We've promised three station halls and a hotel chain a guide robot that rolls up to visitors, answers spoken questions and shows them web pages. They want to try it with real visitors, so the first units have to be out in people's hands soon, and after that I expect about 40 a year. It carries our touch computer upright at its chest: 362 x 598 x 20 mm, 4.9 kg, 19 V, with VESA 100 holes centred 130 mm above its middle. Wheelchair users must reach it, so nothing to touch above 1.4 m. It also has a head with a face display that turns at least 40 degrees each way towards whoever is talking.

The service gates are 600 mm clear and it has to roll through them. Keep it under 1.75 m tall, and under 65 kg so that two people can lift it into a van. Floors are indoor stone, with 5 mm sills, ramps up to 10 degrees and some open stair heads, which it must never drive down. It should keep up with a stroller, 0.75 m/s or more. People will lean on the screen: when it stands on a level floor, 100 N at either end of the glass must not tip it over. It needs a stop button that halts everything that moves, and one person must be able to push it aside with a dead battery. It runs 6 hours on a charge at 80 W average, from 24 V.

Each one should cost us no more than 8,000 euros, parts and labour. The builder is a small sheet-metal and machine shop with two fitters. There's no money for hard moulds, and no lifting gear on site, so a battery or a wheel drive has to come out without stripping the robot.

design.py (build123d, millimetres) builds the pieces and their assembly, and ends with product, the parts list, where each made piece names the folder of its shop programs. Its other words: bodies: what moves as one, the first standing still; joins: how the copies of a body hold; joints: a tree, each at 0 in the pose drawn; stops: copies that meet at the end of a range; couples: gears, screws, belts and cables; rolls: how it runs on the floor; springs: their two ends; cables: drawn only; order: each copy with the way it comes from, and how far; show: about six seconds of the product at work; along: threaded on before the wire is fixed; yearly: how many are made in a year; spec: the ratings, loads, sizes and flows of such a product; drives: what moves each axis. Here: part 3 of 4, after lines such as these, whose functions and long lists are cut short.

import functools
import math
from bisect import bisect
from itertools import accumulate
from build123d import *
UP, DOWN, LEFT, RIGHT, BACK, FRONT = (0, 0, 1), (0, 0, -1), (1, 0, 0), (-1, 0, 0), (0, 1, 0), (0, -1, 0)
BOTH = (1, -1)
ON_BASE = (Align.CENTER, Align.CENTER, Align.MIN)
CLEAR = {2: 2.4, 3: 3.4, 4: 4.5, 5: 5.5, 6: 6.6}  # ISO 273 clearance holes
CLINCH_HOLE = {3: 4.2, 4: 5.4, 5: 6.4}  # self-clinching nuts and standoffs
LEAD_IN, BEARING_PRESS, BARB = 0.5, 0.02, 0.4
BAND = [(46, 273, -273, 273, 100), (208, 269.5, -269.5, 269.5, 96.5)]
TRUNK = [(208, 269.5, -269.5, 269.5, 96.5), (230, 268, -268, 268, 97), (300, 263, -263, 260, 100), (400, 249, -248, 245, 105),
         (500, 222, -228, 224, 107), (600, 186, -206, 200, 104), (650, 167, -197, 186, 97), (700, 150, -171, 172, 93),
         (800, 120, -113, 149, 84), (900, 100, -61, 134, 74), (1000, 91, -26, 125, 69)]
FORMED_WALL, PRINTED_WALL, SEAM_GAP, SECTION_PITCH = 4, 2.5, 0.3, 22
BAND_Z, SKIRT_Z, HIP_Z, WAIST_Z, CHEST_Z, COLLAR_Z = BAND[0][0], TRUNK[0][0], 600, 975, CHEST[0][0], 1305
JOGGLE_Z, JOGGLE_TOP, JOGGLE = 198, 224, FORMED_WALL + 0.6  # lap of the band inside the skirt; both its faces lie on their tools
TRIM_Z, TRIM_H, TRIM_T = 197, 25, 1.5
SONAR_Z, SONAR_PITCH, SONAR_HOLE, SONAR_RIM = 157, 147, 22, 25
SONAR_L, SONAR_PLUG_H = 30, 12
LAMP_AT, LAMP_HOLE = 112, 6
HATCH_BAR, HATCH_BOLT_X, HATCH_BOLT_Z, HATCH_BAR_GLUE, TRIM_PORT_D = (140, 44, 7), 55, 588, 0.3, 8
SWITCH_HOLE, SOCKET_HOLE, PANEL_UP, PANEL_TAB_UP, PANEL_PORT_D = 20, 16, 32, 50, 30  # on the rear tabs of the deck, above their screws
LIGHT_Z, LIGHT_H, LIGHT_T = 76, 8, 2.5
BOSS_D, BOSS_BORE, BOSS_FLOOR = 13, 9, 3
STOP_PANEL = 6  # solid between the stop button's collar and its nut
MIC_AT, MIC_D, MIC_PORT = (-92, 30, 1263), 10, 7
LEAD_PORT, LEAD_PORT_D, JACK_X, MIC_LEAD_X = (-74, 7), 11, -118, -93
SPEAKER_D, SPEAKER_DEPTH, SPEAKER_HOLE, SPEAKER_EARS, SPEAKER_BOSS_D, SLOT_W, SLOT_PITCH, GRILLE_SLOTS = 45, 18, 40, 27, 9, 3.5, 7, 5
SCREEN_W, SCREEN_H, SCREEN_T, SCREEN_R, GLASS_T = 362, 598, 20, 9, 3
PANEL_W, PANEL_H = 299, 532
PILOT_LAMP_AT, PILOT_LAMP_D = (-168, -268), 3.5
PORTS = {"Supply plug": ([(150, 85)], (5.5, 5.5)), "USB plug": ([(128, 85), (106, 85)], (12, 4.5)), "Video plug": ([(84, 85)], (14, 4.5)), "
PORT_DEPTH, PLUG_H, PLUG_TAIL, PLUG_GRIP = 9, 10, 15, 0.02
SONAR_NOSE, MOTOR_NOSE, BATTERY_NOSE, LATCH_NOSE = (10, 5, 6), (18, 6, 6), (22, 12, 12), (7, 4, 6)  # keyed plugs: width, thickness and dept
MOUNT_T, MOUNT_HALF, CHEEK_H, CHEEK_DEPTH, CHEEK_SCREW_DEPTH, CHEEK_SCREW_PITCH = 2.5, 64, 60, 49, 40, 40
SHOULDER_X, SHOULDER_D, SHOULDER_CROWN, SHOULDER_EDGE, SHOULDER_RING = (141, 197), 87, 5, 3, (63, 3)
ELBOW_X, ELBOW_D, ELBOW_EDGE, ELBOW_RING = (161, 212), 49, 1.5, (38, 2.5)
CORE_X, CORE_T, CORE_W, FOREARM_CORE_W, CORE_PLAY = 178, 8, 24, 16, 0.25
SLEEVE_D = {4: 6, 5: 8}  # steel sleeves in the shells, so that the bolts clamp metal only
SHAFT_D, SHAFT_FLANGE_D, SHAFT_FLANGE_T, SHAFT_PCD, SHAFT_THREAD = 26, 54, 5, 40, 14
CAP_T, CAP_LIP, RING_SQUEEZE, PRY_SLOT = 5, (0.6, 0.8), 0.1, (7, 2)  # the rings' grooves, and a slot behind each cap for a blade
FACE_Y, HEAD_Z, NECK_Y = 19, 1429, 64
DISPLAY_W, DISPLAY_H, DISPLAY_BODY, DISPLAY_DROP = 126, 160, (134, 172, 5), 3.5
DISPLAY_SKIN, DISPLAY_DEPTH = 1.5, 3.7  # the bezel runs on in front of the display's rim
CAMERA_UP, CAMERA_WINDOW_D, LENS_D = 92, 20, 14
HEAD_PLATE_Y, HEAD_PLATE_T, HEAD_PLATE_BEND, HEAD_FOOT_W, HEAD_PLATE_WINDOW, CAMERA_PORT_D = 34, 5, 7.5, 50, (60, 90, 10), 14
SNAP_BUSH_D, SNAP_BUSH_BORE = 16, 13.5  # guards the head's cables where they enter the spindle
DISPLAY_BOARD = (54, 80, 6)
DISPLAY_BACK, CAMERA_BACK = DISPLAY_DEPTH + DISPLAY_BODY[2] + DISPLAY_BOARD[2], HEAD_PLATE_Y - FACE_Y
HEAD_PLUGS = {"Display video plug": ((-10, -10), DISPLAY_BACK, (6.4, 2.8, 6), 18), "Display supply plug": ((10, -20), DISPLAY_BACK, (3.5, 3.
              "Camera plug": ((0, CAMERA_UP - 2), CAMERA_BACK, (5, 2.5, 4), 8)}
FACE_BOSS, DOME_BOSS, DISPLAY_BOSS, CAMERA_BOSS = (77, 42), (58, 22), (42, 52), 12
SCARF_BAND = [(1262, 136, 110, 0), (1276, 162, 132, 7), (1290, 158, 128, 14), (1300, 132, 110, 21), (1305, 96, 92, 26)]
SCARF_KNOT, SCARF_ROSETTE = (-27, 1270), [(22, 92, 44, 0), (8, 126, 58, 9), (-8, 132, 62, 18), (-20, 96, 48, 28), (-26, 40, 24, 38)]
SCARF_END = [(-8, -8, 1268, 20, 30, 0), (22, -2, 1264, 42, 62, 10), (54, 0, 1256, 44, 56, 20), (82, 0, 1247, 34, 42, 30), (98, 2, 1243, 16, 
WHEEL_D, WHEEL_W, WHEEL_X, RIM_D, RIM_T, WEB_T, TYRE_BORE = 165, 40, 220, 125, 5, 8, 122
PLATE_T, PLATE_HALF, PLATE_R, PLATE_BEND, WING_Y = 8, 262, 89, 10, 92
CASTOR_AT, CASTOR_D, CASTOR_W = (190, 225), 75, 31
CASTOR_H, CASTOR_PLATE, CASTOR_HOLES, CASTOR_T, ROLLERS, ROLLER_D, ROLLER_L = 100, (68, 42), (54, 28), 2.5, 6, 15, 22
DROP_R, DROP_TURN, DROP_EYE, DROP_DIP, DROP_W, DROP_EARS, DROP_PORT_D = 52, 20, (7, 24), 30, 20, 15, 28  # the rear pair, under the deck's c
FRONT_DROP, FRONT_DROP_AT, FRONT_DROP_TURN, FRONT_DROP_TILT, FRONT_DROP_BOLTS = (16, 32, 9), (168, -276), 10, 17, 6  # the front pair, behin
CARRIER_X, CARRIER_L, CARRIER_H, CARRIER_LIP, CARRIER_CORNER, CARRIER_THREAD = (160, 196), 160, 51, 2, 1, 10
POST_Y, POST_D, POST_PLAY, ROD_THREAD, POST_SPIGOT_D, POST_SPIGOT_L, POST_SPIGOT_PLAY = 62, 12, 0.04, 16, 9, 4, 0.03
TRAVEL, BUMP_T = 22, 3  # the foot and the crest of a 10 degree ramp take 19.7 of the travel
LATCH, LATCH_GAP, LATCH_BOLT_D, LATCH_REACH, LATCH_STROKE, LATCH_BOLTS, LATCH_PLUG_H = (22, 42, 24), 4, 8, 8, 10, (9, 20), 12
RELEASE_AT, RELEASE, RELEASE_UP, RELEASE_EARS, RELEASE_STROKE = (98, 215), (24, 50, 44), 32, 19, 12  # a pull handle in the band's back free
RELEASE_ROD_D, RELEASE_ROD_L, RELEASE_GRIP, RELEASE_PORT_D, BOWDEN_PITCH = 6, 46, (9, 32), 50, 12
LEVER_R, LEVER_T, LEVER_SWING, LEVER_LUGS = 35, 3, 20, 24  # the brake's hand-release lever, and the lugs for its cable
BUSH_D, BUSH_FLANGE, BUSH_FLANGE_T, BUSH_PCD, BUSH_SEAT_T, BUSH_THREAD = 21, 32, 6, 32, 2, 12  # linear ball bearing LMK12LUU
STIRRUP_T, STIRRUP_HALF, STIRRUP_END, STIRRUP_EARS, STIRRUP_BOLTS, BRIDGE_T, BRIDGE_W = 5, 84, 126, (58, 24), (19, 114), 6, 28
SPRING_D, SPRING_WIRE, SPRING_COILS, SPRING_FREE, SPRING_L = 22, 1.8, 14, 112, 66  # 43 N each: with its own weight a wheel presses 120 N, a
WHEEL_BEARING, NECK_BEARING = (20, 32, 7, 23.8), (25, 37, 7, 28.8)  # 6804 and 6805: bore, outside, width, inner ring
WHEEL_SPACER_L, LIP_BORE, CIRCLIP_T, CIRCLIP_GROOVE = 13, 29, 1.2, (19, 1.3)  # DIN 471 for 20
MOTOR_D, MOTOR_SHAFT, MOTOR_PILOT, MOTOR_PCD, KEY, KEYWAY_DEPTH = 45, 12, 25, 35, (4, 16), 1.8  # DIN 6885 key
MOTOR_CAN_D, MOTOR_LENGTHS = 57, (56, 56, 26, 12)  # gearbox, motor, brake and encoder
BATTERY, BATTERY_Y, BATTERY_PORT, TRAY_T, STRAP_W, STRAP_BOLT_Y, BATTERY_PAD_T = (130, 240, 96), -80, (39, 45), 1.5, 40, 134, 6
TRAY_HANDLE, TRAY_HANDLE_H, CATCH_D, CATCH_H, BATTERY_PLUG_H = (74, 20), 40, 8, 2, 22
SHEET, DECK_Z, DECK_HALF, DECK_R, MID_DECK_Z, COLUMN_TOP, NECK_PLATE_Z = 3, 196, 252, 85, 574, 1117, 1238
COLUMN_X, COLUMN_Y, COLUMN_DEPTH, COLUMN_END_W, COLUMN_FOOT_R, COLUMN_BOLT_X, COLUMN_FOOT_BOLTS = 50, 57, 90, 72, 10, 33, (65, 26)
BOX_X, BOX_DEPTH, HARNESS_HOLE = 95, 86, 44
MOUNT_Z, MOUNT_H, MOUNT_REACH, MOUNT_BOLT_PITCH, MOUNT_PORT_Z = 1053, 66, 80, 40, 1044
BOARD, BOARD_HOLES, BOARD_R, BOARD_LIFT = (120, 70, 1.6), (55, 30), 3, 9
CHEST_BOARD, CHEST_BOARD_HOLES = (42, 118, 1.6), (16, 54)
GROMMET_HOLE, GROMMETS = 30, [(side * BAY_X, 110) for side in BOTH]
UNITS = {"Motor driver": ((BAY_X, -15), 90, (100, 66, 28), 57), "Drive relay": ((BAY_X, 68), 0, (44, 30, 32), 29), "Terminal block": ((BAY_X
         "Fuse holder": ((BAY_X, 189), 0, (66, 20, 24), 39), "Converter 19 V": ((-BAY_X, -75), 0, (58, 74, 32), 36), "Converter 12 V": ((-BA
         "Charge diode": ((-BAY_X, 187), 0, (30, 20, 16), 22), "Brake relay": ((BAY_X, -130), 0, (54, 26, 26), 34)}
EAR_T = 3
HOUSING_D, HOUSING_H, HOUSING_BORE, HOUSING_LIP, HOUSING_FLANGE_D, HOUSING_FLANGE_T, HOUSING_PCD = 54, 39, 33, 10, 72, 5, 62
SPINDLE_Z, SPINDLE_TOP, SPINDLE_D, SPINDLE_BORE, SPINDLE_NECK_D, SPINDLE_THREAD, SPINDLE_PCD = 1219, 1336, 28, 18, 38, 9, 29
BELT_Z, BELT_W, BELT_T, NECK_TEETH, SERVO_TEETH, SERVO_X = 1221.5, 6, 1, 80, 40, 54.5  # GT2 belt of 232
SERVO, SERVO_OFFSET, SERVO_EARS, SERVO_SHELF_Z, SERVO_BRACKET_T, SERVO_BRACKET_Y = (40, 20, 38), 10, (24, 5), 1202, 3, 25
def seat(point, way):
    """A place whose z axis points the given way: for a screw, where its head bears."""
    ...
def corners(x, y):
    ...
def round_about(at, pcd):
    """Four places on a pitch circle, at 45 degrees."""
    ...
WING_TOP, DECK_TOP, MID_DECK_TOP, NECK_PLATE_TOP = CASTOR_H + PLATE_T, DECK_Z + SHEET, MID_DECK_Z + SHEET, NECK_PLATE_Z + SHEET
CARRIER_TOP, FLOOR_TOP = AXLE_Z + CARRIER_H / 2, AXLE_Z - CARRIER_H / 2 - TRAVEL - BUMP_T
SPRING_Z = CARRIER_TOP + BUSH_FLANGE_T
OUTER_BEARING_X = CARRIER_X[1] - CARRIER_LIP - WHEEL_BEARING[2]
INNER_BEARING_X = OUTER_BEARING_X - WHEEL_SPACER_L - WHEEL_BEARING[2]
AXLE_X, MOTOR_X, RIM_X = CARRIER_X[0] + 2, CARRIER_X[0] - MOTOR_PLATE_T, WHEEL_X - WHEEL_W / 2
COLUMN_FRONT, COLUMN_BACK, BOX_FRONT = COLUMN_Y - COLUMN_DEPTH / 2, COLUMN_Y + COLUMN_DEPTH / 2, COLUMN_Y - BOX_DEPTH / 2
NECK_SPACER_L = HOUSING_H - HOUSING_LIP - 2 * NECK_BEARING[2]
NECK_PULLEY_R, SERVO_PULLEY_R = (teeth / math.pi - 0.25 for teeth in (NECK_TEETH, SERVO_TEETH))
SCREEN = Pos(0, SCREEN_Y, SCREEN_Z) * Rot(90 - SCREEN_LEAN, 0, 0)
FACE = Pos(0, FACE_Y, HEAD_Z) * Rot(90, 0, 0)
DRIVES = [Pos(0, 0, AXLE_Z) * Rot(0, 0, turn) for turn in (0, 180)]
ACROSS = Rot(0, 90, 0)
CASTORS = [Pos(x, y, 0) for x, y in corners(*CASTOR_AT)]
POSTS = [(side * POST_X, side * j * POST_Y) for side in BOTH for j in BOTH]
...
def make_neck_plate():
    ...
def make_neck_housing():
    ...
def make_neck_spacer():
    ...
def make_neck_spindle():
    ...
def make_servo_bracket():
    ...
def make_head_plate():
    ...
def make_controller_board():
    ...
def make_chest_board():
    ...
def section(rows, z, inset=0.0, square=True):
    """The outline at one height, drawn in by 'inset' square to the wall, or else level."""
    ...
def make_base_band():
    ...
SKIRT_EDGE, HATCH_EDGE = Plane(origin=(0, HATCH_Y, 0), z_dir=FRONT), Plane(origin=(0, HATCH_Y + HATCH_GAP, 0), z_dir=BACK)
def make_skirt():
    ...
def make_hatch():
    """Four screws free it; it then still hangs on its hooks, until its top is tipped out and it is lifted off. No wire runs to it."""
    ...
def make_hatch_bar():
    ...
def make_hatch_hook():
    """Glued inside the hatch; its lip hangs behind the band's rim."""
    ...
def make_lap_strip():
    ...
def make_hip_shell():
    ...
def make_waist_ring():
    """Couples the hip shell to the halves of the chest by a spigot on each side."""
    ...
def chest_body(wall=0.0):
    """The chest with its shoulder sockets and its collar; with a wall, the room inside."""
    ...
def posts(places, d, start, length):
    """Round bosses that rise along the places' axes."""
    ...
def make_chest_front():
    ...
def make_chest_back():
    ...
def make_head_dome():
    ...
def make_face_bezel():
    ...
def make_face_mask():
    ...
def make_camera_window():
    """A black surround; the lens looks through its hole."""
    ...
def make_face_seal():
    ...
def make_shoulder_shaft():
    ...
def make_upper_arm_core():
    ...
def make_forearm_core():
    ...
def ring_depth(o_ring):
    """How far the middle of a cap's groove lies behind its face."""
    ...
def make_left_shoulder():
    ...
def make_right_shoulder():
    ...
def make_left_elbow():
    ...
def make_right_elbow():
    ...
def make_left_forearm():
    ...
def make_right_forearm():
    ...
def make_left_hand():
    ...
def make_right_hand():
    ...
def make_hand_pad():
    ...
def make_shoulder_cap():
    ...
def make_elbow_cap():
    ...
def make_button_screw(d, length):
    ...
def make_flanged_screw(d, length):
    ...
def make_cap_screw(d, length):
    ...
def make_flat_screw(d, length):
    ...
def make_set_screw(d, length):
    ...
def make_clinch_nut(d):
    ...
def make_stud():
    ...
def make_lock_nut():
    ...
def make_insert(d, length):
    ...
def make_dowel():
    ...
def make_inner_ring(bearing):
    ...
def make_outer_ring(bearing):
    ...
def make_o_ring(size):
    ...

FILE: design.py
def make_circlip():
    with BuildPart() as clip:
        add(ring(CIRCLIP_GROOVE[0] + 5, CIRCLIP_GROOVE[0], CIRCLIP_T))
        with Locations((-CIRCLIP_GROOVE[0] / 2, 0, 0)):
            Box(8, 3, 4, mode=Mode.SUBTRACT)
    return clip.part


def make_grommet(hole, t=SHEET):
    r = hole / 2
    return revolved((r - 3, -2), (r + 0.5, -2), (r + 1.5, 0), (r, 0), (r, t), (r + 3, t), (r + 3, t + 2), (r - 3, t + 2))


def make_cable_clip():
    with BuildPart() as clip:
        with BuildSketch(Plane.YZ):
            Polygon((-6, 0), (6, 0), (6, 2), (4.5, 2), (4.5, 8.5), (-4, 8.5), (-4, 7), (3, 7), (3, 2), (-6, 2), align=None)
        extrude(amount=8, both=True)
    return clip.part


def make_guide_bush():
    """A long linear ball bearing; its square flange stands on z = 0."""
    with BuildPart() as bush:
        with BuildSketch():
            Rectangle(BUSH_FLANGE, BUSH_FLANGE)
            Circle(BUSH_D, mode=Mode.INTERSECT)
        extrude(amount=BUSH_FLANGE_T)
        Cylinder(BUSH_D / 2 - 0.01, CARRIER_H, align=(Align.CENTER, Align.CENTER, Align.MAX))
        Hole(POST_D / 2)
        chamfer(rims(bush, (BUSH_D - 0.02, -CARRIER_H), (POST_D, -CARRIER_H), (POST_D, BUSH_FLANGE_T)), LEAD_IN)
        screws = round_about(Pos(0, 0, BUSH_SEAT_T), BUSH_PCD)
        holes(screws, CLEAR[4], BUSH_SEAT_T)
        holes(screws, 7.5, 0, -BUSH_FLANGE_T)
    return bush.part


def plug_nose(width, thickness, depth):
    """What goes into a socket, under z = 0: round, or oblong with one corner off as its key."""
    with BuildPart() as nose:
        with BuildSketch() as outline:
            if width == thickness:
                Circle(width / 2)
            else:
                Rectangle(width, thickness)
                chamfer(outline.vertices().sort_by_distance((width, thickness))[0], thickness / 3)
        extrude(amount=-depth)
    return nose.part


def sockets(places, width, thickness, depth):
    with Locations(*places):
        add(plug_nose(width - PLUG_GRIP, thickness - PLUG_GRIP, depth + 0.5), mode=Mode.SUBTRACT)


def make_plug(nose, height):
    """Its lead leaves straight, from the top."""
    with BuildPart() as plug:
        with BuildSketch():
            RectangleRounded(nose[0] + 4, nose[1] + 3, 1.5)
        extrude(amount=height)
        add(plug_nose(*nose))
    return plug.part


def make_angled_plug(nose):
    """Its lead leaves toward -y."""
    with BuildPart() as plug:
        with BuildSketch():
            with Locations((0, -PLUG_TAIL)):
                RectangleRounded(nose[0] + 4, PLUG_TAIL + 5, 2, align=(Align.CENTER, Align.MIN))
        extrude(amount=PLUG_H)
        add(plug_nose(*nose))
    return plug.part


def make_snap_bush():
    r, bore, t = SNAP_BUSH_D / 2, SNAP_BUSH_BORE / 2, HEAD_PLATE_T
    return revolved((bore, -3), (r - BARB, -3), (r + BARB, 0), (r, 0), (r, t), (r + 1.5, t), (r + 1.5, t + 1.5), (bore, t + 1.5))

# Bought units

def make_gearmotor():
    """Planetary gearbox, brushless motor, spring-applied brake and encoder, behind the flange on z = 0."""
    r, can = MOTOR_D / 2, MOTOR_CAN_D / 2
    gearbox, stator, brake, encoder = (-length for length in accumulate(MOTOR_LENGTHS))
    with BuildPart() as motor:
        add(revolved((0, encoder), (17, encoder), (18, encoder + 1), (18, brake), (r, brake), (r, stator), (can, stator), (can, gearbox), (r, gearbox), (r, 0),
                     (MOTOR_PILOT / 2, 0), (MOTOR_PILOT / 2, 2), (MOTOR_SHAFT / 2 + 0.05, 2), (MOTOR_SHAFT / 2 + 0.05, -8), (12, -8), (12, -14), (0, -14)))
        with Locations(MOTOR_SOCKET):
            Box(MOTOR_NOSE[0] + 6, MOTOR_NOSE[1] + 6, 12, align=(Align.CENTER, Align.CENTER, Align.MAX))
        sockets([MOTOR_SOCKET], *MOTOR_NOSE)
        holes(round_about(Pos(0, 0, 0), MOTOR_PCD), 4, 9)
        with Locations(LEVER_AT * Pos(0, 0, -0.1)):
            add(ring(MOTOR_D + 1, MOTOR_D - 4, LEVER_T + 0.2), mode=Mode.SUBTRACT)
        with BuildSketch(Plane(LEVER_AT).offset(LEVER_T + 1)):
            Rectangle(LEVER_R + 5, 2 * LEVER_LUGS + 4, align=(Align.MIN, Align.CENTER))
        extrude(amount=2)
        with Locations(*(LEVER_AT * Pos(LEVER_R, side * LEVER_LUGS, LEVER_T / 2) for side in BOTH)):
            Box(10, 4, LEVER_T + 6)
        holes([LEVER_AT * seat((LEVER_R, LEVER_LUGS + 2, LEVER_T / 2), BACK)], 5, 2 * LEVER_LUGS + 5)
    return motor.part


def make_brake_lever():
    """Swung either way, its cams lift the brake's armature; the brake's springs bring it back."""
    with BuildPart() as lever:
        with BuildSketch():
            Circle(MOTOR_D / 2)
            with Locations((LEVER_R / 2, 0)):
                SlotCenterToCenter(LEVER_R, 9)
            Circle(MOTOR_D / 2 - 1.95, mode=Mode.SUBTRACT)
        extrude(amount=LEVER_T)
    return lever.part


def make_release_housing():
    """It stands on z = 0; both Bowden cables leave toward -y, and a switch inside closes as the handle is drawn."""
    width, length, height = RELEASE
    with BuildPart() as housing:
        Box(width, length, height, align=ON_BASE)
        fillet(housing.edges().filter_by(Axis.Y).group_by(Axis.Z)[-1], 5)
        with BuildSketch():
            RectangleRounded(2 * RELEASE_EARS + 10, 14, 3)
        extrude(amount=EAR_T)
        holes(local(RELEASE_FOOT, SEATS["release"]), CLEAR[4])
        add(posts([seat((side * BOWDEN_PITCH / 2, -length / 2, RELEASE_UP), FRONT) for side in BOTH], 8, 0, 8))  # cable adjusters
        holes([seat((0, length / 2, RELEASE_UP), BACK)], RELEASE_ROD_D + 0.1, length - 5)
    return housing.part


def make_release_handle():
    """Drawn out and given a quarter turn, it stays out."""
    with BuildPart() as handle:
        with Locations((0, 0, -RELEASE_STROKE)):
            Cylinder(RELEASE_ROD_D / 2, RELEASE_ROD_L + RELEASE_STROKE, align=ON_BASE)
        with Locations(Pos(0, 0, RELEASE_ROD_L) * ACROSS):
            Cylinder(RELEASE_GRIP[0] / 2, RELEASE_GRIP[1])
        fillet([edge for edge in handle.edges().filter_by(GeomType.CIRCLE) if abs(edge.arc_center.X) > RELEASE_ROD_D], 2)
    return handle.part


def make_latch():
    """Its flange lies on y = 0; a spring drives the bolt out toward -y, and the coil draws it in."""
    width, length, height = LATCH
    with BuildPart() as latch:
        Box(width, length, height, align=(Align.CENTER, Align.MIN, Align.CENTER))
        with BuildSketch(Plane.XZ):
            RectangleRounded(2 * LATCH_BOLTS[0] + 12, LATCH_BOLTS[1] + 6, 3, align=(Align.CENTER, Align.MIN))
        extrude(amount=-EAR_T)
        holes(local(LATCHES[0], SEATS["latches"][:2]), CLEAR[4], EAR_T + 1)
        holes([seat((0, 0, 0), FRONT)], LATCH_BOLT_D + 0.1, length / 2 + LATCH_STROKE)
        sockets([LATCH_SOCKET], *LATCH_NOSE)
    return latch.part


def make_latch_bolt():
    r, tip = LATCH_BOLT_D / 2, CARRIER_L / 2 - LATCH_REACH - STIRRUP_HALF - STIRRUP_T
    return revolved((0, tip), (r - 1, tip), (r, tip + 1), (r, LATCH[1] / 2 - 0.1), (0, LATCH[1] / 2 - 0.1))


def make_key(under=0.02):
    with BuildPart() as key:
        with BuildSketch(Plane.YZ):
            SlotOverall(KEY[1], KEY[0] - under, rotation=90)
        extrude(amount=KEY[0])
    return key.part


KEY_AT = Pos(MOTOR_SHAFT / 2 - 2.5, 0, 20)


def make_gearmotor_shaft():
    with BuildPart() as shaft:
        add(revolved((0, -13.9), (11.9, -13.9), (11.9, -8.1), (MOTOR_SHAFT / 2 - 0.01, -8.1), (MOTOR_SHAFT / 2 - 0.01, 29.5), (MOTOR_SHAFT / 2 - 0.5, 30), (0, 30)))
        add(KEY_AT * make_key(0.04), mode=Mode.SUBTRACT)
    return shaft.part


def make_tyre():
    with BuildPart() as tyre:
        add(ring(WHEEL_D, TYRE_BORE, WHEEL_W))
        fillet(rims(tyre, (WHEEL_D, 0), (WHEEL_D, WHEEL_W)), 7)
        with Locations(*((0, 0, WHEEL_W / 2 + side * 7 - 1) for side in BOTH)):
            add(ring(WHEEL_D + 2, WHEEL_D - 4, 2), mode=Mode.SUBTRACT)
    return tyre.part


def make_castor_fork():
    gap, axle = CASTOR_W / 2 + 1.5, CASTOR_D / 2
    with BuildPart() as fork:
        with BuildSketch(Plane.YZ):
            Polygon((-CASTOR_PLATE[1] / 2, CASTOR_H), (-9, axle - 9), (9, axle - 9), (CASTOR_PLATE[1] / 2, CASTOR_H), align=None)
        extrude(amount=gap + CASTOR_T, both=True)
        Box(2 * gap, CASTOR_H, 2 * CASTOR_H, mode=Mode.SUBTRACT)
        with BuildSketch(Plane.XY.offset(CASTOR_H)):
            RectangleRounded(*CASTOR_PLATE, 6)
            with Locations(*corners(CASTOR_HOLES[0] / 2, CASTOR_HOLES[1] / 2)):
                Circle(CLEAR[6] / 2, mode=Mode.SUBTRACT)
        extrude(amount=-CASTOR_T)
        with Locations(Pos(0, 0, axle) * ACROSS):
            Cylinder(4, 2 * gap + 2 * CASTOR_T + 4)
    return fork.part


def make_roller():
    """A barrel along y, whose outline lies on the wheel's circle."""
    pitch_r, half = (CASTOR_D - ROLLER_D) / 2, ROLLER_L / 2
    end = math.sqrt((CASTOR_D / 2) ** 2 - half ** 2) - pitch_r
    with BuildPart() as roller:
        with BuildSketch():
            with BuildLine():
                Polyline((end, half), (0, half), (0, -half), (end, -half))
                ThreePointArc((end, -half), (ROLLER_D / 2, 0), (end, half))
            make_face()
        revolve(axis=Axis.Y)
    return roller.part


def make_castor_wheel():
    """Two staggered rows of free rollers let it run sideways."""
    # The rollers are drawn in one with the hub
    pitch_r, row, roller = (CASTOR_D - ROLLER_D) / 2, (CASTOR_W - ROLLER_D) / 2, make_roller()
    with BuildPart() as wheel:
        Cylinder(pitch_r - 3, 2 * row + 6)
        Cylinder(9, CASTOR_W + 2.8)
        with Locations(*(Rot(0, 0, 180 * k / ROLLERS) * Pos(pitch_r, 0, BOTH[k % 2] * row) for k in range(2 * ROLLERS))):
            add(roller)
        Hole(4.05)
    return wheel.part


DROP_BEAM = Pos(0, -DROP_EYE[0], -DROP_EYE[1]) * Rot(90 + DROP_DIP, 0, 0)
FRONT_DROP_BEAM = Pos(0, -FRONT_DROP[1] / 2 - 4, -FRONT_DROP[2] / 2) * Rot(90 - FRONT_DROP_TILT, 0, 0)


def make_drop_sensor():
    """It hangs from z = 0, and looks out and down through a port in the band."""
    under = (Align.CENTER, Align.CENTER, Align.MAX)
    with BuildPart() as sensor:
        with BuildSketch():
            RectangleRounded(2 * DROP_EARS + 10, 16, 3)
        extrude(amount=-EAR_T)
        Box(DROP_W - 2, 12, DROP_EYE[1] - 6, align=under)
        with Locations(DROP_BEAM):
            Box(DROP_W, 14, 16, align=under)
        holes([DROP_BEAM * Pos(side * 4.5, 0, 0) for side in BOTH], 6, 1)
        holes([Pos(side * DROP_EARS, 0, 0) for side in BOTH], CLEAR[4], EAR_T + 1)
    return sensor.part


def make_front_drop_sensor():
    """It lies under z = 0, and looks out under the computer's lower edge, past the skirt."""
    width, length, thickness = FRONT_DROP
    with BuildPart() as sensor:
        with Locations((0, length / 2 - 4, 0)):
            Box(width, length + 2, thickness, align=(Align.CENTER, Align.MAX, Align.MAX))
        split(bisect_by=Plane(FRONT_DROP_BEAM), keep=Keep.BOTTOM)
        holes([FRONT_DROP_BEAM * Pos(side * 3.5, 0, 0) for side in BOTH], 5, 1)
        holes([Pos(0, side * FRONT_DROP_BOLTS, 0) for side in BOTH], CLEAR[3], thickness + 1)
    return sensor.part


def make_battery():
    with BuildPart() as battery:
        Box(*BATTERY, align=ON_BASE)
        fillet(battery.edges(), 4)
        sockets([BATTERY_SOCKET], *BATTERY_NOSE)
    return battery.part


def make_unit(body, ear, fins=0):
    """An electric unit in its case, with a screw ear at each end and terminals along its back."""
    length, width, height = body
    with BuildPart() as unit:
        Box(length, width, height, align=ON_BASE)
        with BuildSketch():
            RectangleRounded(2 * ear + 10, min(width - 2, 18), 3)
        extrude(amount=EAR_T)
        holes([Pos(side * ear, 0, EAR_T) for side in BOTH], CLEAR[4])
        with Locations((0, width / 2, height)):
            Box(length - 10, 14, height, mode=Mode.SUBTRACT)
        if fins:
            with Locations((0, 0, height)), GridLocations(length / (fins + 1), 0, fins, 1):
                Box(3, width + 2, 10, mode=Mode.SUBTRACT)
    return unit.part


def make_speaker():
    """In its own closed can, behind a frame that seals on z = 0."""
    r = SPEAKER_D / 2
    with BuildPart() as speaker:
        with BuildSketch():
            Circle(r)
            SlotOverall(2 * SPEAKER_EARS + 8, 10, rotation=90)
        extrude(amount=-EAR_T)
        add(revolved((0, -EAR_T), (r - 1, -EAR_T), (r - 4, -SPEAKER_DEPTH), (0, -SPEAKER_DEPTH)))
        add(revolved((0, 1), (19, 1), (19, 0), (6, -7), (0, -5)), mode=Mode.SUBTRACT)
        holes([Pos(0, side * SPEAKER_EARS, 0) for side in BOTH], CLEAR[3], EAR_T + 1)
    return speaker.part


def barbed(r, wall=FORMED_WALL + 0.5):
    """The shank of a part that snaps into a wall."""
    return (r - 0.5, -wall - 5), (r + BARB, -wall), (r, -wall), (r, 0)


def make_sonar():
    """Its socket faces up, under a notch of the deck."""
    r, rim = SONAR_HOLE / 2, SONAR_RIM / 2
    with BuildPart() as sonar:
        add(revolved((0, -SONAR_L), (r - 2, -SONAR_L), (r - 2, -12), *barbed(r), (rim, 0), (rim - 0.6, 1), (r - 1, 1), (8, -5), (8, -3), (0, -3)))
        with Locations(SONAR_SOCKET):
            Box(SONAR_HOLE, 14, 5, align=ON_BASE, mode=Mode.SUBTRACT)
        sockets([SONAR_SOCKET], *SONAR_NOSE)
    return sonar.part


def make_lamp():
    r = LAMP_HOLE / 2
    return revolved((0, -14), (r - 0.5, -14), *barbed(r), (r + 1, 0), (r, 1), (0, 1.5))


def make_main_switch():
    r = SWITCH_HOLE / 2
    with BuildPart() as switch:
        add(revolved((0, -22), (r - 2, -22), *barbed(r, SHEET + 0.1), (r + 1.5, 0), (r + 1, 2), (0, 2)))
        with Locations(Pos(0, 0, 1.5) * Rot(10, 0, 0)):
            Cylinder(r - 2, 4)
    return switch.part


def make_charging_socket():
    r = SOCKET_HOLE / 2
    return revolved((0, -14), (r, -14), (r, 0), (r + 1.5, 0), (r + 1.5, 2), (r - 0.5, 2), (r - 0.5, 7), (r - 2, 7), (r - 2, -4), (0, -4))


def make_panel_nut(bore, flats, height):
    with BuildPart() as nut:
        with BuildSketch():
            RegularPolygon(flats / 2, 6, major_radius=False)
            Circle(bore / 2, mode=Mode.SUBTRACT)
        extrude(amount=-height)
    return nut.part


def make_stop_button():
    return revolved((0, -42), (10, -42), (10, -16), (11, -16), (11, 0), (15, 0), (15, 8), (9, 8), (9, 14), (20, 14), (20, 20), (14, 25), (0, 27))


def make_microphone():
    return revolved((0, -11), (MIC_D / 2, -11), (MIC_D / 2, -6), (0, -6))


def make_trim(edge):
    """Covers the lap of skirt and band, and their screws; only those of the hatch are left free."""
    with BuildPart() as trim:
        for inset, mode in ((-TRIM_T, Mode.ADD), (0, Mode.SUBTRACT)):
            loft([section(BAND, TRIM_Z, inset), section(TRUNK, SKIRT_Z, inset), section(TRUNK, TRIM_Z + TRIM_H, inset)], ruled=True, mode=mode)
        holes(SEATS["hatch foot"], TRIM_PORT_D, 2, -2 * TRIM_T)
        split(bisect_by=edge, keep=Keep.TOP)
    return trim.part


def make_light_strip():
    with BuildPart() as strip:
        for inset, mode in ((FORMED_WALL, Mode.ADD), (FORMED_WALL + LIGHT_T, Mode.SUBTRACT)):
            loft([section(BAND, LIGHT_Z, inset), section(BAND, LIGHT_Z + LIGHT_H, inset)], mode=mode)
    return strip.part


def make_computer_case():
    with BuildPart() as case:
        with BuildSketch(Plane.XY.offset(-GLASS_T)):
            RectangleRounded(SCREEN_W, SCREEN_H, SCREEN_R)
        extrude(amount=GLASS_T - SCREEN_T)
        fillet(case.faces().sort_by(Axis.Z)[0].edges(), 4)
        holes(local(SCREEN, SEATS["VESA"]), 4, MOUNT_T + 9)
        holes([JACK_AT], 3.5 - PLUG_GRIP, 14)
        for kind, (_, nose) in PORTS.items():
            sockets(PORT_AT[kind], *nose, PORT_DEPTH)
        with Locations((*PILOT_LAMP_AT, -GLASS_T)):
            Cylinder(PILOT_LAMP_D / 2, GLASS_T, align=ON_BASE)
        with Locations(*((-SCREEN_W / 2, y, -SCREEN_T / 2 - 1) for y in (185, 215))):
            Box(3, 20, 4, mode=Mode.SUBTRACT)  # ports
    return case.part


def make_computer_glass():
    with BuildPart() as glass:
        with BuildSketch():
            RectangleRounded(SCREEN_W, SCREEN_H, SCREEN_R)
            Rectangle(PANEL_W, PANEL_H, mode=Mode.SUBTRACT)
            with Locations(PILOT_LAMP_AT):
                Circle(PILOT_LAMP_D / 2, mode=Mode.SUBTRACT)
        extrude(amount=-GLASS_T)
    return glass.part


def make_computer_panel():
    with BuildPart() as panel:
        with BuildSketch():
            Rectangle(PANEL_W, PANEL_H)
        extrude(amount=-GLASS_T)
    return panel.part


JACK_AT = seat((JACK_X, SCREEN_H / 2, -SCREEN_T / 2 - 1), BACK)


def make_jack_plug():
    return revolved((0, -13), (1.75, -13), (1.75, 0), (4, 0), (4, 18), (2.5, 28), (0, 28))


def make_face_display():
    with BuildPart() as display:
        with Locations((0, -DISPLAY_DROP, -DISPLAY_DEPTH - DISPLAY_BODY[2] / 2)):
            Box(*DISPLAY_BODY)
        with Locations((0, 0, -DISPLAY_BACK)):
            Box(*DISPLAY_BOARD, align=ON_BASE)
        for kind in ("Display video plug", "Display supply plug"):
            sockets([HEAD_SOCKETS[kind]], *HEAD_PLUGS[kind][2])
        add(posts(local(FACE, SEATS["display"]), 8, FACE_Y - HEAD_PLATE_Y - HEAD_PLATE_T + DISPLAY_DEPTH + 1, HEAD_PLATE_Y - FACE_Y - DISPLAY_DEPTH - 1))
        holes(local(FACE, SEATS["display"]), 3, HEAD_PLATE_T + 8)
    return display.part


def make_camera():
    depth = CAMERA_BACK
    with BuildPart() as camera:
        with Locations((0, 0, -depth)):
            Box(2 * CAMERA_BOSS + 8, 18, 7, align=ON_BASE)
            Cylinder(LENS_D / 2, depth - 0.5, align=ON_BASE)  # M12 x 0.5 lens
        holes([Pos(side * CAMERA_BOSS, 0, -depth) * Rot(180, 0, 0) for side in BOTH], 3, 6.5)
        sockets([Pos(0, -CAMERA_UP, 0) * HEAD_SOCKETS["Camera plug"]], *HEAD_PLUGS["Camera plug"][2])
    return camera.part


def pulley(r, teeth):
    """A GT2 pulley's toothed rim between two flanges; z = 0 is the belt's lower edge."""
    with BuildPart() as part:
        with BuildSketch(Plane.XY.offset(-0.5)):
            Circle(r)
            with PolarLocations(r - 0.2, teeth):
                Circle(0.55, mode=Mode.SUBTRACT)
        extrude(amount=BELT_W + 1)
        with Locations((0, 0, -1), (0, 0, BELT_W + 1)):
            Cylinder(r + 2, 1)
    return part.part


def make_neck_pulley():
    top = NECK_PLATE_TOP - BELT_Z
    with BuildPart() as part:
        add(pulley(NECK_PULLEY_R, NECK_TEETH))
        add(revolved((0, BELT_W + 1), (18, BELT_W + 1), (18, top - 4.5), (SPINDLE_D / 2, top - 4.5), (SPINDLE_D / 2, top), (0, top)))
        Hole(NECK_BEARING[0] / 2 + 0.01)
        holes(local(NECK * Pos(0, 0, BELT_Z), SEATS["neck pulley"]), 4, 6, -2)
    return part.part


def make_servo_pulley():
    with BuildPart() as part:
        add(pulley(SERVO_PULLEY_R, SERVO_TEETH))
        add(revolved((0, -4), (6, -4), (6, 0), (0, 0)))
        Hole(CLEAR[3] / 2)
        holes([seat((0, 0, -4), DOWN)], 6, 5)  # 25-tooth servo spline
    return part.part


def make_belt():
    # Its teeth are left out
    with BuildPart() as belt:
        for grow, mode in ((BELT_T, Mode.ADD), (0, Mode.SUBTRACT)):
            big, small = NECK_PULLEY_R + grow, SERVO_PULLEY_R + grow
            turn = math.acos((big - small) / SERVO_X)
            a, b = Vector(big * math.cos(turn), big * math.sin(turn)), Vector(SERVO_X + small * math.cos(turn), small * math.sin(turn))
            with BuildSketch():
                with BuildLine():
                    ThreePointArc(a, (-big, 0), (a.X, -a.Y))
                    Line((a.X, -a.Y), (b.X, -b.Y))
                    ThreePointArc((b.X, -b.Y), (SERVO_X + small, 0), b)
                    Line(b, a)
                make_face()
            extrude(amount=BELT_W, dir=UP, mode=mode)
    return belt.part


def make_servo():
    with BuildPart() as servo:
        with Locations((0, 0, 13 - SERVO[2])):
            Box(*SERVO, align=ON_BASE)
        Box(2 * SERVO_EARS[0] + 7, SERVO[1] - 2, EAR_T, align=ON_BASE)
        holes(local(SERVO_AT, SEATS["servo"]), CLEAR[3])
        holes([Pos(SERVO_OFFSET, 0, 13)], 6.1, 8)
    return servo.part


def make_servo_output():
    top = BELT_Z + 1 - SERVO_SHELF_Z
    return revolved((0, 5.05), (3, 5.05), (3, top), (1.5, top), (1.5, top - 8), (0, top - 8))


def pleated(plane, width, height, pleats, depth, twist):
    """An oval outline gathered in uneven folds."""
    points = []
    for k in range(2 * pleats + 1):
        j = k % (2 * pleats)
        turn = math.pi * (j + 0.3 * math.sin(1.1 * j)) / pleats + math.radians(twist)
        swell = 1 + depth * (-1, 0.7 + 0.4 * math.sin(1.7 * j))[j % 2]
        points.append((width / 2 * swell * math.cos(turn), height / 2 * swell * math.sin(turn)))
    with BuildSketch(plane) as outline:
        with BuildLine():
            for k in range(0, 2 * pleats, 2):
                Spline(*points[k:k + 3])
        make_face()
    return outline.sketch


def make_scarf():
    """A gathered band round the collar, a rosette in front, and an end that lies on the left breast."""
    # Folded cloth, drawn as one solid
    with BuildPart() as scarf:
        loft([pleated(Plane(origin=(0, NECK_Y - 6, z), x_dir=LEFT, z_dir=UP), w, d, 11, 0.06, twist) for z, w, d, twist in SCARF_BAND])
        loft([pleated(Plane(origin=(SCARF_KNOT[0], y, SCARF_KNOT[1]), x_dir=LEFT, z_dir=FRONT), w, h, 7, 0.16, twist) for y, w, h, twist in SCARF_ROSETTE])
        loft([pleated(Plane(origin=(x, y, z), x_dir=BACK, z_dir=LEFT), w, h, 5, 0.14, twist) for x, y, z, w, h, twist in SCARF_END])
        add(chest_body(), mode=Mode.SUBTRACT)
    return scarf.solids().sort_by(SortBy.VOLUME)[-1]


# Which standard part sits where: the nuts and inserts lie 'grip' behind their screws' heads.

# The screws of the wheels, gearboxes, castors, latches, posts, pulleys and arms are set with medium threadlocker.
SCREWS = {
    "Screw M6x12": ("ISO7380 M6x12", ["castors", "stirrups"]),
    "Screw M6x16": ("ISO7380 M6x16", ["deck"]),
    "Screw M6x20": ("ISO7380 M6x20", ["standoff feet", "upright ends"]),
    "Flanged screw M6x12": ("flanged button head screw ISO 7380-2 M6x12", ["post feet", "post heads"]),
    "Flanged screw M5x10": ("flanged button head screw ISO 7380-2 M5x10", ["catches"]),
    "Screw M5x10": ("ISO7380 M5x10", ["upright feet", "cross panel", "braces", "column feet", "chest box", "mount", "tie", "speaker panel", "cheeks", "tray", "rest"]),
    "Screw M5x12": ("ISO7380 M5x12", ["mid deck"]),
    "Screw M5x20": ("ISO7380 M5x20", ["shoulders"]),
    "Screw M4x10": ("ISO7380 M4x10", ["units", "servo bracket", "chest front", "chest back", "VESA", "drop sensors", "latches", "release"]),
    "Screw M4x12": ("ISO7380 M4x12", ["head plate"]),
    "Screw M4x20": ("ISO7380 M4x20", ["elbows"]),
    "Screw M3x8": ("ISO7380 M3x8", ["board", "chest board", "speakers", "servo", "dome"]),
    "Screw M3x10": ("ISO7380 M3x10", ["display", "camera", "face"]),
    "Screw M3x12": ("ISO7380 M3x12", ["servo pulley", "front drop sensors"]),
    "Cap screw M5x14": ("ISO4762 M5x14", ["hubs", "shafts"]),
    "Cap screw M4x12": ("ISO4762 M4x12", ["motor plates", "housing", "bushes"]),
    "Flat screw M4x10": ("ISO10642 M4x10", ["gearboxes"]),
    "Flat screw M4x16": ("ISO10642 M4x16", ["hands"]),
    "Flat screw M3x10": ("ISO10642 M3x10", ["band", "hatch top"]),
    "Flat screw M3x12": ("ISO10642 M3x12", ["skirt"]),
    "Flat screw M3x16": ("ISO10642 M3x16", ["hatch foot"]),
    "Set screw M4x5": ("ISO4026 M4x5", ["neck pulley"]),
}
NUTS = {  # use: grip, and the pieces that they are pressed into
    "Clinch nut M5": {"catches": (CATCH_H + SHEET, ["Deck-1"]), "tray": (TRAY_T + SHEET, ["Deck-1"]), "rest": (2 * SHEET, ["Column-1", "Column-2"]),
                      "upright feet": (2 * SHEET, ["Deck-1"]), "cross panel": (2 * SHEET, ["Cross panel-1"]), "braces": (2 * SHEET, ["Column-1", "Column-2"]),
                      "mid deck": (3 * SHEET, ["Upright-1", "Upright-2"]), "column feet": (2 * SHEET, ["Mid deck-1"]), "chest box": (2 * SHEET, ["Column-1", "Column-2"]),
                      "mount": (MOUNT_T + SHEET, ["Column-1", "Column-2"]), "tie": (2 * SHEET, ["Column-1", "Column-2"]), "speaker panel": (2 * SHEET, ["Chest box-1"]),
                      "shafts": (SHAFT_FLANGE_T + 2 * SHEET, ["Neck plate-1"]), "cheeks": (2 * MOUNT_T + 0.1, ["Screen mount-1"])},
    "Clinch nut M4": {"units": (EAR_T + SHEET, ["Deck-1"]), "drop sensors": (EAR_T + SHEET, ["Deck-1"]),
                      "housing": (HOUSING_FLANGE_T + SHEET, ["Neck plate-1"]), "servo bracket": (SHEET + SERVO_BRACKET_T, ["Servo bracket-1"]),
                      "chest front": (BOSS_FLOOR + SHEET, ["Speaker panel-1", "Speaker panel-1", "Screen mount-1"])},
    "Clinch nut M3": {"hatch foot": (JOGGLE + FORMED_WALL + SHEET, ["Deck-1"])},
    "Board standoff": {"board": (BOARD[2] + BOARD_LIFT + SHEET, ["Deck-1"]), "chest board": (CHEST_BOARD[2] + BOARD_LIFT + SHEET, ["Speaker panel-1"])},
    "Insert M4": {"chest back": (BOSS_FLOOR, ["Chest front-1"])},
    "Insert M3": {"face": (HEAD_PLATE_T, ["Face bezel-1"]), "hatch top": (FORMED_WALL + HATCH_BAR_GLUE + 0.1, ["Hatch bar-1"]), "speakers": (EAR_T, ["Chest front-1"])},
}


def nut_list(kind):
    """Name, place and host of each nut of one kind."""
    found = []
    for use, (grip, hosts) in NUTS[kind].items():
        for k, at in enumerate(SEATS[use]):
            host = hosts[k * len(hosts) // len(SEATS[use])]
            behind = grip - (SHEET - MOUNT_T) * ((use, host) == ("chest front", "Screen mount-1"))
            found.append((f"{kind}-{len(found) + 1}", at * Pos(0, 0, -behind) * Rot(180 * kind.startswith("Clinch"), 0, 0), host))
    return found


def screws(kind, part):
    return [at * part for use in SCREWS[kind][1] for at in SEATS[use]]


def nuts(kind, part):
    return [at * part for _, at, _ in nut_list(kind)]


def screw_names(use):
    kind, uses = next((kind, uses) for kind, (_, uses) in SCREWS.items() if use in uses)
    first = sum(len(SEATS[other]) for other in uses[:uses.index(use)])
    return [f"{kind}-{first + k + 1}" for k in range(len(SEATS[use]))]


def axial(x):
    """The same place on both axles."""
    return [drive * Pos(x, 0, 0) * ACROSS for drive in DRIVES]


def on_arms(joint, x):
    return [joint * Rot(0, 0, turn) * Pos(x, 0, 0) * ACROSS for turn in (0, 180)]


if __name__ == "__main__":
    post, bush, spring, standoff = make_guide_post(), make_guide_bush(), make_suspension_spring(), make_standoff()
    carrier, axle, hub, tyre, motor_plate = make_wheel_carrier(), make_axle(), make_wheel_hub(), make_tyre(), make_motor_plate()
    spacer, retainer, circlip, key = make_axle_spacer(), make_bearing_retainer(), make_circlip(), make_key()
    gearmotor, gearmotor_shaft = make_gearmotor(), make_gearmotor_shaft()
    wheel_inner, wheel_outer, neck_inner, neck_outer = (make(size) for size in (WHEEL_BEARING, NECK_BEARING) for make in (make_inner_ring, make_outer_ring))
    bump_washer, bump_sleeve = ring(2 * POST_D, POST_D, BUMP_T), ring(POST_D + 4, POST_D - 0.5, SPRING_L - TRAVEL)
    stirrup, bridge, brace, hook, clip, drop_sensor = make_stirrup(), make_bridge(), make_column_brace(), make_hatch_hook(), make_cable_clip(), make_drop_sensor()
    latch, latch_bolt, latch_plug, brake_lever = make_latch(), make_latch_bolt(), make_plug(LATCH_NOSE, LATCH_PLUG_H), make_brake_lever()
    front_drop_sensor, stud, lock_nut = make_front_drop_sensor(), make_stud(), make_lock_nut()
    head_plug = {kind: FACE * HEAD_SOCKETS[kind] * make_plug(nose, height) for kind, (_, _, nose, height) in HEAD_PLUGS.items()}
    motor_plug, sonar_plug, harness_grommet = make_angled_plug(MOTOR_NOSE), make_plug(SONAR_NOSE, SONAR_PLUG_H), make_grommet(HARNESS_HOLE)
    computer_plug = {kind: make_angled_plug((*nose, PORT_DEPTH)) for kind, (_, nose) in PORTS.items()}
    castor_fork, castor_wheel = make_castor_fork(), make_castor_wheel()
    upright, column, shaft, upper_core, forearm_core = make_upright(), make_column(), make_shoulder_shaft(), make_upper_arm_core(), make_forearm_core()
    shoulder_cap, elbow_cap, shoulder_ring, elbow_ring, pad = make_shoulder_cap(), make_elbow_cap(), make_o_ring(SHOULDER_RING), make_o_ring(ELBOW_RING), make_hand_pad()
    sonar, lamp, strip, grommet, speaker, dowel = make_sonar(), make_lamp(), make_lap_strip(), make_grommet(GROMMET_HOLE), make_speaker(), make_dowel()
    unit = {name: UNIT_AT[name] * make_unit(body, ear, body[0] // 9 * (body[1] > 50)) for name, (_, _, body, ear) in UNITS.items()}
    wheel_bearings = [at for pair in zip(axial(INNER_BEARING_X), axial(OUTER_BEARING_X)) for at in pair]
    neck_bearings = [HOUSING * Pos(0, 0, z) for z in (0, NECK_BEARING[2] + NECK_SPACER_L)]
    assembly = Compound(children=[
        BASE_PLATE * make_base_plate(),  # Base plate-1

        *[at * castor_fork for at in CASTORS],  # Castor fork
        *[at * Pos(0, 0, CASTOR_D / 2) * ACROSS * castor_wheel for at in CASTORS],  # Castor wheel
        RELEASE_FOOT * make_release_housing(),  # Release housing-1
        RELEASE_AXIS * make_release_handle(),  # Release handle-1
        *[at * drop_sensor for at in DROP_SENSORS],  # Drop sensor
        *[at * front_drop_sensor for at in FRONT_DROP_SENSORS],  # Front drop sensor
        *[at * make_grommet(GROMMET_HOLE, PLATE_T) for at in TUNNEL_PORTS],  # Tunnel grommet
        *[at * stirrup for at in STIRRUPS],  # Stirrup
        *[at * latch for at in LATCHES],  # Latch
        *[at * Rot(-90, 0, 0) * latch_bolt for at in LATCHES],  # Latch bolt
        *[at * LATCH_SOCKET * latch_plug for at in LATCHES],  # Latch plug
        *[at * bridge for at in BRIDGES],  # Bridge
        *[Pos(x, y, FLOOR_TOP) * post for x, y in POSTS],  # Guide post
        *[Pos(x, y, FLOOR_TOP) * bump_washer for x, y in POSTS],  # Bump washer
        *[Pos(x, y, SPRING_Z + TRAVEL) * bump_sleeve for x, y in POSTS],  # Bump sleeve
        *[Pos(x, y, SPRING_Z) * spring for x, y in POSTS],  # Suspension spring
        *[at * bush for at in BUSHES],  # Guide bush
        *[at * carrier for at in axial(CARRIER_X[0])],  # Wheel carrier
        *[at * wheel_outer for at in wheel_bearings],  # Wheel bearing outer ring
        *[at * wheel_inner for at in wheel_bearings],  # Wheel bearing inner ring
        *[at * axle for at in axial(AXLE_X)],  # Axle
        *[at * spacer for at in axial(INNER_BEARING_X + WHEEL_BEARING[2])],  # Axle spacer
        *[at * circlip for at in axial(INNER_BEARING_X - CIRCLIP_T)],  # Circlip
        *[at * retainer for at in axial(CARRIER_X[0])],  # Bearing retainer
        *[at * motor_plate for at in axial(MOTOR_X)],  # Motor plate
        *[at * gearmotor for at in axial(MOTOR_X)],  # Gearmotor
        *[at * gearmotor_shaft for at in axial(MOTOR_X)],  # Gearmotor shaft
        *[at * LEVER_AT * brake_lever for at in axial(MOTOR_X)],  # Brake lever
        *[at * KEY_AT * key for at in axial(MOTOR_X)],  # Key
        *[at * MOTOR_SOCKET * motor_plug for at in axial(MOTOR_X)],  # Motor plug
        *[at * hub for at in axial(RIM_X)],  # Wheel hub
        *[at * tyre for at in axial(RIM_X)],  # Tyre
        TRAY * make_battery_tray(),  # Battery tray-1
        STRAP * make_battery(),  # Battery-1
        STRAP * Pos(0, 0, BATTERY[2]) * make_battery_pad(),  # Battery pad-1
        STRAP * make_battery_strap(),  # Battery strap-1
        *[at * Pos(0, 0, -2 * TRAY_T) * stud for at in SEATS["strap"]],  # Stud M5
        *[at * lock_nut for at in SEATS["strap"]],  # Lock nut M5
        STRAP * BATTERY_SOCKET * make_plug(BATTERY_NOSE, BATTERY_PLUG_H),  # Battery plug-1
        *[at * Pos(0, 0, -CATCH_H) * ring(CATCH_D, 5.3, CATCH_H) for at in SEATS["catches"]],  # Catch sleeve
        *[Pos(x, y, WING_TOP) * standoff for x, y in STANDOFF_AT + UPRIGHT_ENDS],  # Standoff
        DECK * make_deck(),  # Deck-1
        seat((0, COLUMN_FRONT + (SHEET - MOUNT_T) / 2, MOUNT_PORT_Z), FRONT) * grommet,  # Grommet-1
        *[at * harness_grommet for at in (Pos(0, COLUMN_Y, MID_DECK_Z), Pos(0, COLUMN_Y, COLUMN_TOP), *UPRIGHT_PORTS)],  # Harness grommet
        *[DECK * Pos(x, y, 0) * harness_grommet for x, y in GROMMETS],  # Harness grommet
        *[at * clip for at in CLIPS + UPRIGHT_CLIPS],  # Cable clip
        BOARD_AT * make_controller_board(),  # Controller board-1
        unit["Motor driver"],  # Motor driver-1
        unit["Converter 19 V"],  # Converter 19 V-1
        unit["Converter 12 V"],  # Converter 12 V-1
        unit["Terminal block"],  # Terminal block-1
        unit["Drive relay"],  # Drive relay-1
        unit["Fuse holder"],  # Fuse holder-1
        unit["Charge diode"],  # Charge diode-1
        unit["Brake relay"],  # Brake relay-1
        *[at * upright for at in UPRIGHTS],  # Upright
        CROSS_PANEL * make_cross_panel(),  # Cross panel-1
        MID_DECK * make_mid_deck(),  # Mid deck-1
        *[at * column for at in COLUMNS],  # Column
        *[at * brace for at in BRACES],  # Column brace
        MOUNT * make_screen_mount(),  # Screen mount-1
        REST * make_screen_rest(),  # Screen rest-1
        REST_PAD_AT * make_rest_pad(),  # Rest pad-1
        TIE * make_column_tie(),  # Column tie-1
        CHEST_BOARD_AT * make_chest_board(),  # Chest board-1
        BOX * make_chest_box(),  # Chest box-1
        SPEAKER_PANEL * make_speaker_panel(),  # Speaker panel-1
        *[at * speaker for at in SPEAKERS],  # Speaker
        NECK_PLATE * make_neck_plate(),  # Neck plate-1
        HOUSING * make_neck_housing(),  # Neck housing-1
        *[at * neck_outer for at in neck_bearings],  # Neck bearing outer ring
        *[at * neck_inner for at in neck_bearings],  # Neck bearing inner ring
        HOUSING * Pos(0, 0, NECK_BEARING[2]) * make_neck_spacer(),  # Neck spacer-1
        SPINDLE * make_neck_spindle(),  # Neck spindle-1
        *[at * dowel for at in (*STOP_PINS, PAN_PIN)],  # Stop pin
        NECK * Pos(0, 0, BELT_Z) * make_neck_pulley(),  # Neck pulley-1
        NECK * Pos(SERVO_X, 0, BELT_Z) * make_servo_pulley(),  # Servo pulley-1
        NECK * Pos(0, 0, BELT_Z) * make_belt(),  # Belt-1
        SERVO_AT * make_servo_bracket(),  # Servo bracket-1
        SERVO_AT * make_servo(),  # Servo-1
        SERVO_AT * Pos(SERVO_OFFSET, 0, 0) * make_servo_output(),  # Servo output-1
        HEAD_PLATE * make_head_plate(),  # Head plate-1
        HEAD_PLATE * make_snap_bush(),  # Snap bush-1
        FACE * make_face_display(),  # Face display-1
        FACE * Pos(0, CAMERA_UP, 0) * make_camera(),  # Camera-1
        head_plug["Display video plug"],  # Display video plug-1
        head_plug["Display supply plug"],  # Display supply plug-1
        head_plug["Camera plug"],  # Camera plug-1
        FACE * make_face_bezel(),  # Face bezel-1
        FACE * make_face_mask(),  # Face mask-1
        FACE * make_face_seal(),  # Face seal-1
        FACE * Pos(0, CAMERA_UP, 0) * make_camera_window(),  # Camera window-1
        FACE * make_head_dome(),  # Head dome-1
        make_base_band(),  # Base band-1
        make_light_strip(),  # Light strip-1
        *[at * sonar for at in SONARS],  # Sonar
        *[at * SONAR_SOCKET * sonar_plug for at in SONARS],  # Sonar plug
        *[at * lamp for at in LAMPS],  # Lamp
        make_skirt(),  # Skirt-1
        make_trim(SKIRT_EDGE),  # Seam trim-1
        make_trim(HATCH_EDGE),  # Hatch trim-1
        HATCH_BAR_AT * make_hatch_bar(),  # Hatch bar-1
        make_hatch(),  # Hatch-1
        *[at * hook for at in HOOKS],  # Hatch hook
        SWITCH_AT * make_main_switch(),  # Main switch-1
        SOCKET_AT * make_charging_socket(),  # Charging socket-1
        SOCKET_AT * Pos(0, 0, -SHEET) * make_panel_nut(SOCKET_HOLE, 19, 3),  # Socket nut-1
        *[at * strip for at in STRIPS],  # Lap strip
        make_hip_shell(),  # Hip shell-1
        make_waist_ring(),  # Waist ring-1
        make_chest_front(),  # Chest front-1
        make_chest_back(),  # Chest back-1
        MIC * make_microphone(),  # Microphone-1
        STOP_AT * make_stop_button(),  # Stop button-1
        STOP_AT * Pos(0, 0, -STOP_PANEL) * make_panel_nut(22, 27, 5),  # Stop button nut-1
        make_scarf(),  # Scarf-1
        BRACKET * make_screen_bracket(),  # Screen bracket-1
        SCREEN * make_computer_case(),  # Computer case-1
        SCREEN * make_computer_glass(),  # Computer glass-1
        SCREEN * make_computer_panel(),  # Computer panel-1
        SCREEN * JACK_AT * make_jack_plug(),  # Jack plug-1
        *[SCREEN * at * computer_plug["Supply plug"] for at in PORT_AT["Supply plug"]],  # Supply plug
        *[SCREEN * at * computer_plug["USB plug"] for at in PORT_AT["USB plug"]],  # USB plug
        *[SCREEN * at * computer_plug["Video plug"] for at in PORT_AT["Video plug"]],  # Video plug
        *[SCREEN * at * computer_plug["Audio plug"] for at in PORT_AT["Audio plug"]],  # Audio plug
        *[at * shaft for at in SHAFTS],  # Shoulder shaft
        *[SHOULDER * Pos(side * (CORE_X + CORE_T / 2), 0, 0) * upper_core for side in BOTH],  # Upper arm core
        *[FOREARM_AT * Pos(side * (CORE_X - CORE_T / 2), 0, 0) * forearm_core for side in BOTH],  # Forearm core
        SHOULDER * make_left_shoulder(),  # Left shoulder-1
        SHOULDER * make_right_shoulder(),  # Right shoulder-1
        ELBOW * make_left_elbow(),  # Left elbow-1
        ELBOW * make_right_elbow(),  # Right elbow-1
        FOREARM_AT * make_left_forearm(),  # Left forearm-1
        FOREARM_AT * make_right_forearm(),  # Right forearm-1
        HAND * make_left_hand(),  # Left hand-1
        HAND * make_right_hand(),  # Right hand-1
        *[HAND * Pos(side * SCREEN_W / 2, 0, -SCREEN_T / 2) * Rot(0, side * 90, 0) * pad for side in BOTH],  # Hand pad
        *[at * Pos(0, 0, -PRINTED_WALL) * ring(SLEEVE_D[5], 5.3, PRINTED_WALL) for at in SEATS["shoulders"]],  # Shoulder sleeve
        *[at * Pos(0, 0, -PRINTED_WALL) * ring(SLEEVE_D[4], 4.3, PRINTED_WALL) for at in SEATS["elbows"]],  # Elbow sleeve
        *[at * shoulder_cap for at in on_arms(SHOULDER, SHOULDER_X[1] - CAP_T)],  # Shoulder cap
        *[at * shoulder_ring for at in on_arms(SHOULDER, SHOULDER_X[1] - ring_depth(SHOULDER_RING))],  # Shoulder ring
        *[at * elbow_cap for at in on_arms(ELBOW, ELBOW_X[1] - CAP_T)],  # Elbow cap
        *[at * elbow_ring for at in on_arms(ELBOW, ELBOW_X[1] - ring_depth(ELBOW_RING))],  # Elbow ring
        *screws("Screw M6x12", make_button_screw(6, 12)),  # Screw M6x12
        *screws("Screw M6x16", make_button_screw(6, 16)),  # Screw M6x16
        *screws("Screw M6x20", make_button_screw(6, 20)),  # Screw M6x20
        *screws("Flanged screw M6x12", make_flanged_screw(6, 12)),  # Flanged screw M6x12
        *screws("Flanged screw M5x10", make_flanged_screw(5, 10)),  # Flanged screw M5x10
        *screws("Screw M5x10", make_button_screw(5, 10)),  # Screw M5x10
        *screws("Screw M5x12", make_button_screw(5, 12)),  # Screw M5x12
        *screws("Screw M5x20", make_button_screw(5, 20)),  # Screw M5x20
        *screws("Screw M4x12", make_button_screw(4, 12)),  # Screw M4x12
        *screws("Screw M4x10", make_button_screw(4, 10)),  # Screw M4x10
        *screws("Screw M4x20", make_button_screw(4, 20)),  # Screw M4x20
        *screws("Screw M3x8", make_button_screw(3, 8)),  # Screw M3x8
        *screws("Screw M3x10", make_button_screw(3, 10)),  # Screw M3x10
        *screws("Screw M3x12", make_button_screw(3, 12)),  # Screw M3x12
        *screws("Cap screw M5x14", make_cap_screw(5, 14)),  # Cap screw M5x14
        *screws("Cap screw M4x12", make_cap_screw(4, 12)),  # Cap screw M4x12
        *screws("Flat screw M4x10", make_flat_screw(4, 10)),  # Flat screw M4x10
        *screws("Flat screw M4x16", make_flat_screw(4, 16)),  # Flat screw M4x16
        *screws("Flat screw M3x10", make_flat_screw(3, 10)),  # Flat screw M3x10
        *screws("Flat screw M3x12", make_flat_screw(3, 12)),  # Flat screw M3x12
        *screws("Flat screw M3x16", make_flat_screw(3, 16)),  # Flat screw M3x16
        *screws("Set screw M4x5", make_set_screw(4, 5)),  # Set screw M4x5
        *nuts("Clinch nut M5", make_clinch_nut(5)),  # Clinch nut M5
        *nuts("Clinch nut M4", make_clinch_nut(4)),  # Clinch nut M4
        *nuts("Clinch nut M3", make_clinch_nut(3)),  # Clinch nut M3
        *nuts("Board standoff", ring(CLINCH_HOLE[3], 3, BOARD_LIFT + SHEET)),  # Board standoff
        *nuts("Insert M4", make_insert(4, 6)),  # Insert M4
        *nuts("Insert M3", make_insert(3, 4)),  # Insert M3
    ])


def copies(piece, *numbers):
    return [f"{piece}-{number}" for number in numbers]


def way_of(place):
    return [round(v, 4) for v in Plane(place).z_dir]


def put(names, way, travel=60):
    return {"put": [names] if isinstance(names, str) else names, "from": list(way), "travel": travel}


def group(name, steps, way, travel):
    return [{"group": name, "steps": steps}, put("@" + name, way, travel)]


def by_way(names, places, travel):
    ways = {}
    for name, place in zip(names, places):
        ways.setdefault(tuple(way_of(place)), []).append(name)
    return [put(some, way, travel) for way, some in ways.items()]


def screwed(use, which=slice(None), travel=22):
    return by_way(screw_names(use)[which], SEATS[use][which], travel)


def with_nuts(host):
    """A piece, and then the nuts that are pressed into it."""
    steps = [{"put": [host]}]
    for kind in NUTS:
        found = [(name, at * Rot(180 * (kind == "Board standoff"), 0, 0)) for name, at, piece in nut_list(kind) if piece == host]
        steps += by_way(*zip(*found), 14) if found else []
    return steps


def fitted(host, way, travel):
    return group(host.rpartition("-")[0].lower() + " " + host[-1], with_nuts(host), way, travel)


COMPUTER_PLUGS = [name for kind, places in PORT_AT.items() for name in copies(kind, *range(1, len(places) + 1))]
UPRIGHT_CLIP_NAMES = copies("Cable clip", *range(len(CLIPS) + 1, len(CLIPS + UPRIGHT_CLIPS) + 1))


def drive_steps(n):
    out, inward, four = (LEFT, RIGHT)[n - 1], (RIGHT, LEFT)[n - 1], slice(4 * n - 4, 4 * n)
    bearing = [[f"Wheel bearing outer ring-{k}", f"Wheel bearing inner ring-{k}"] for k in (2 * n - 1, 2 * n)]
    motor = [{"put": [f"Gearmotor-{n}", f"Gearmotor shaft-{n}", f"Brake lever-{n}"]}, put(f"Motor plate-{n}", out), put(f"Key-{n}", DOWN, 10), *screwed("gearboxes", four)]
    pair, two = (2 * n - 1, 2 * n), slice(2 * n - 2, 2 * n)
    stirrup = [{"put": [f"Stirrup-{n}"]}, put(copies("Guide post", *pair), UP), *screwed("post feet", two), put(copies("Bump washer", *pair), UP, 160)]
    return [{"put": [f"Wheel carrier-{n}"]}, put(copies("Guide bush", *pair), UP), *screwed("bushes", slice(8 * n - 8, 8 * n)), put(bearing[1], inward), put(f"Axle-{n}", out), put(f"Axle spacer-{n}", inward),
            put(bearing[0], inward), put(f"Circlip-{n}", inward), put(f"Bearing retainer-{n}", inward), *group(f"motor {n}", motor, inward, 60), *screwed("motor plates", four),
            *group(f"wheel {n}", [{"put": [f"Wheel hub-{n}"]}, put(f"Tyre-{n}", out)], out, 60), *screwed("hubs", four),
            *group(f"stirrup {n}", stirrup, DOWN, 190), put(copies("Bump sleeve", *pair), UP, 60), put(copies("Suspension spring", *pair), UP, 80),
            put(f"Bridge-{n}", UP, 60), *screwed("post heads", two), put(f"Motor plug-{n}", UP, 12),
            put([f"Latch-{n}", f"Latch bolt-{n}"], BACK, 30), *screwed("latches", two), put(f"Latch plug-{n}", BACK, 12)]


def arm_steps(n):
    side, out, two = ("Left", "Right")[n - 1], (LEFT, RIGHT)[n - 1], slice(2 * n - 2, 2 * n)
    forward = way_of(FOREARM_AT)
    arm = [{"put": [f"Upper arm core-{n}"]}, put(f"{side} shoulder-1", UP, 220), put(f"{side} elbow-1", DOWN, 220), put(f"Forearm core-{n}", forward),
           put(copies("Elbow sleeve", 2 * n - 1, 2 * n), out, 30), *screwed("elbows", two),
           put(f"{side} forearm-1", forward, 170), *group(f"{side} hand", [{"put": [f"{side} hand-1"]}, put(f"Hand pad-{n}", (RIGHT, LEFT)[n - 1])], forward, 40), *screwed("hands", slice(n - 1, n))]
    caps = [step for joint in ("Shoulder", "Elbow") for step in group(f"{side} {joint} cap", [{"put": [f"{joint} cap-{n}"]}, put(f"{joint} ring-{n}", out, 10)], out, 20)]
    return [*group(f"{side} arm", arm, out, 90), put(copies("Shoulder sleeve", 2 * n - 1, 2 * n), out, 20), *screwed("shoulders", two), *caps]
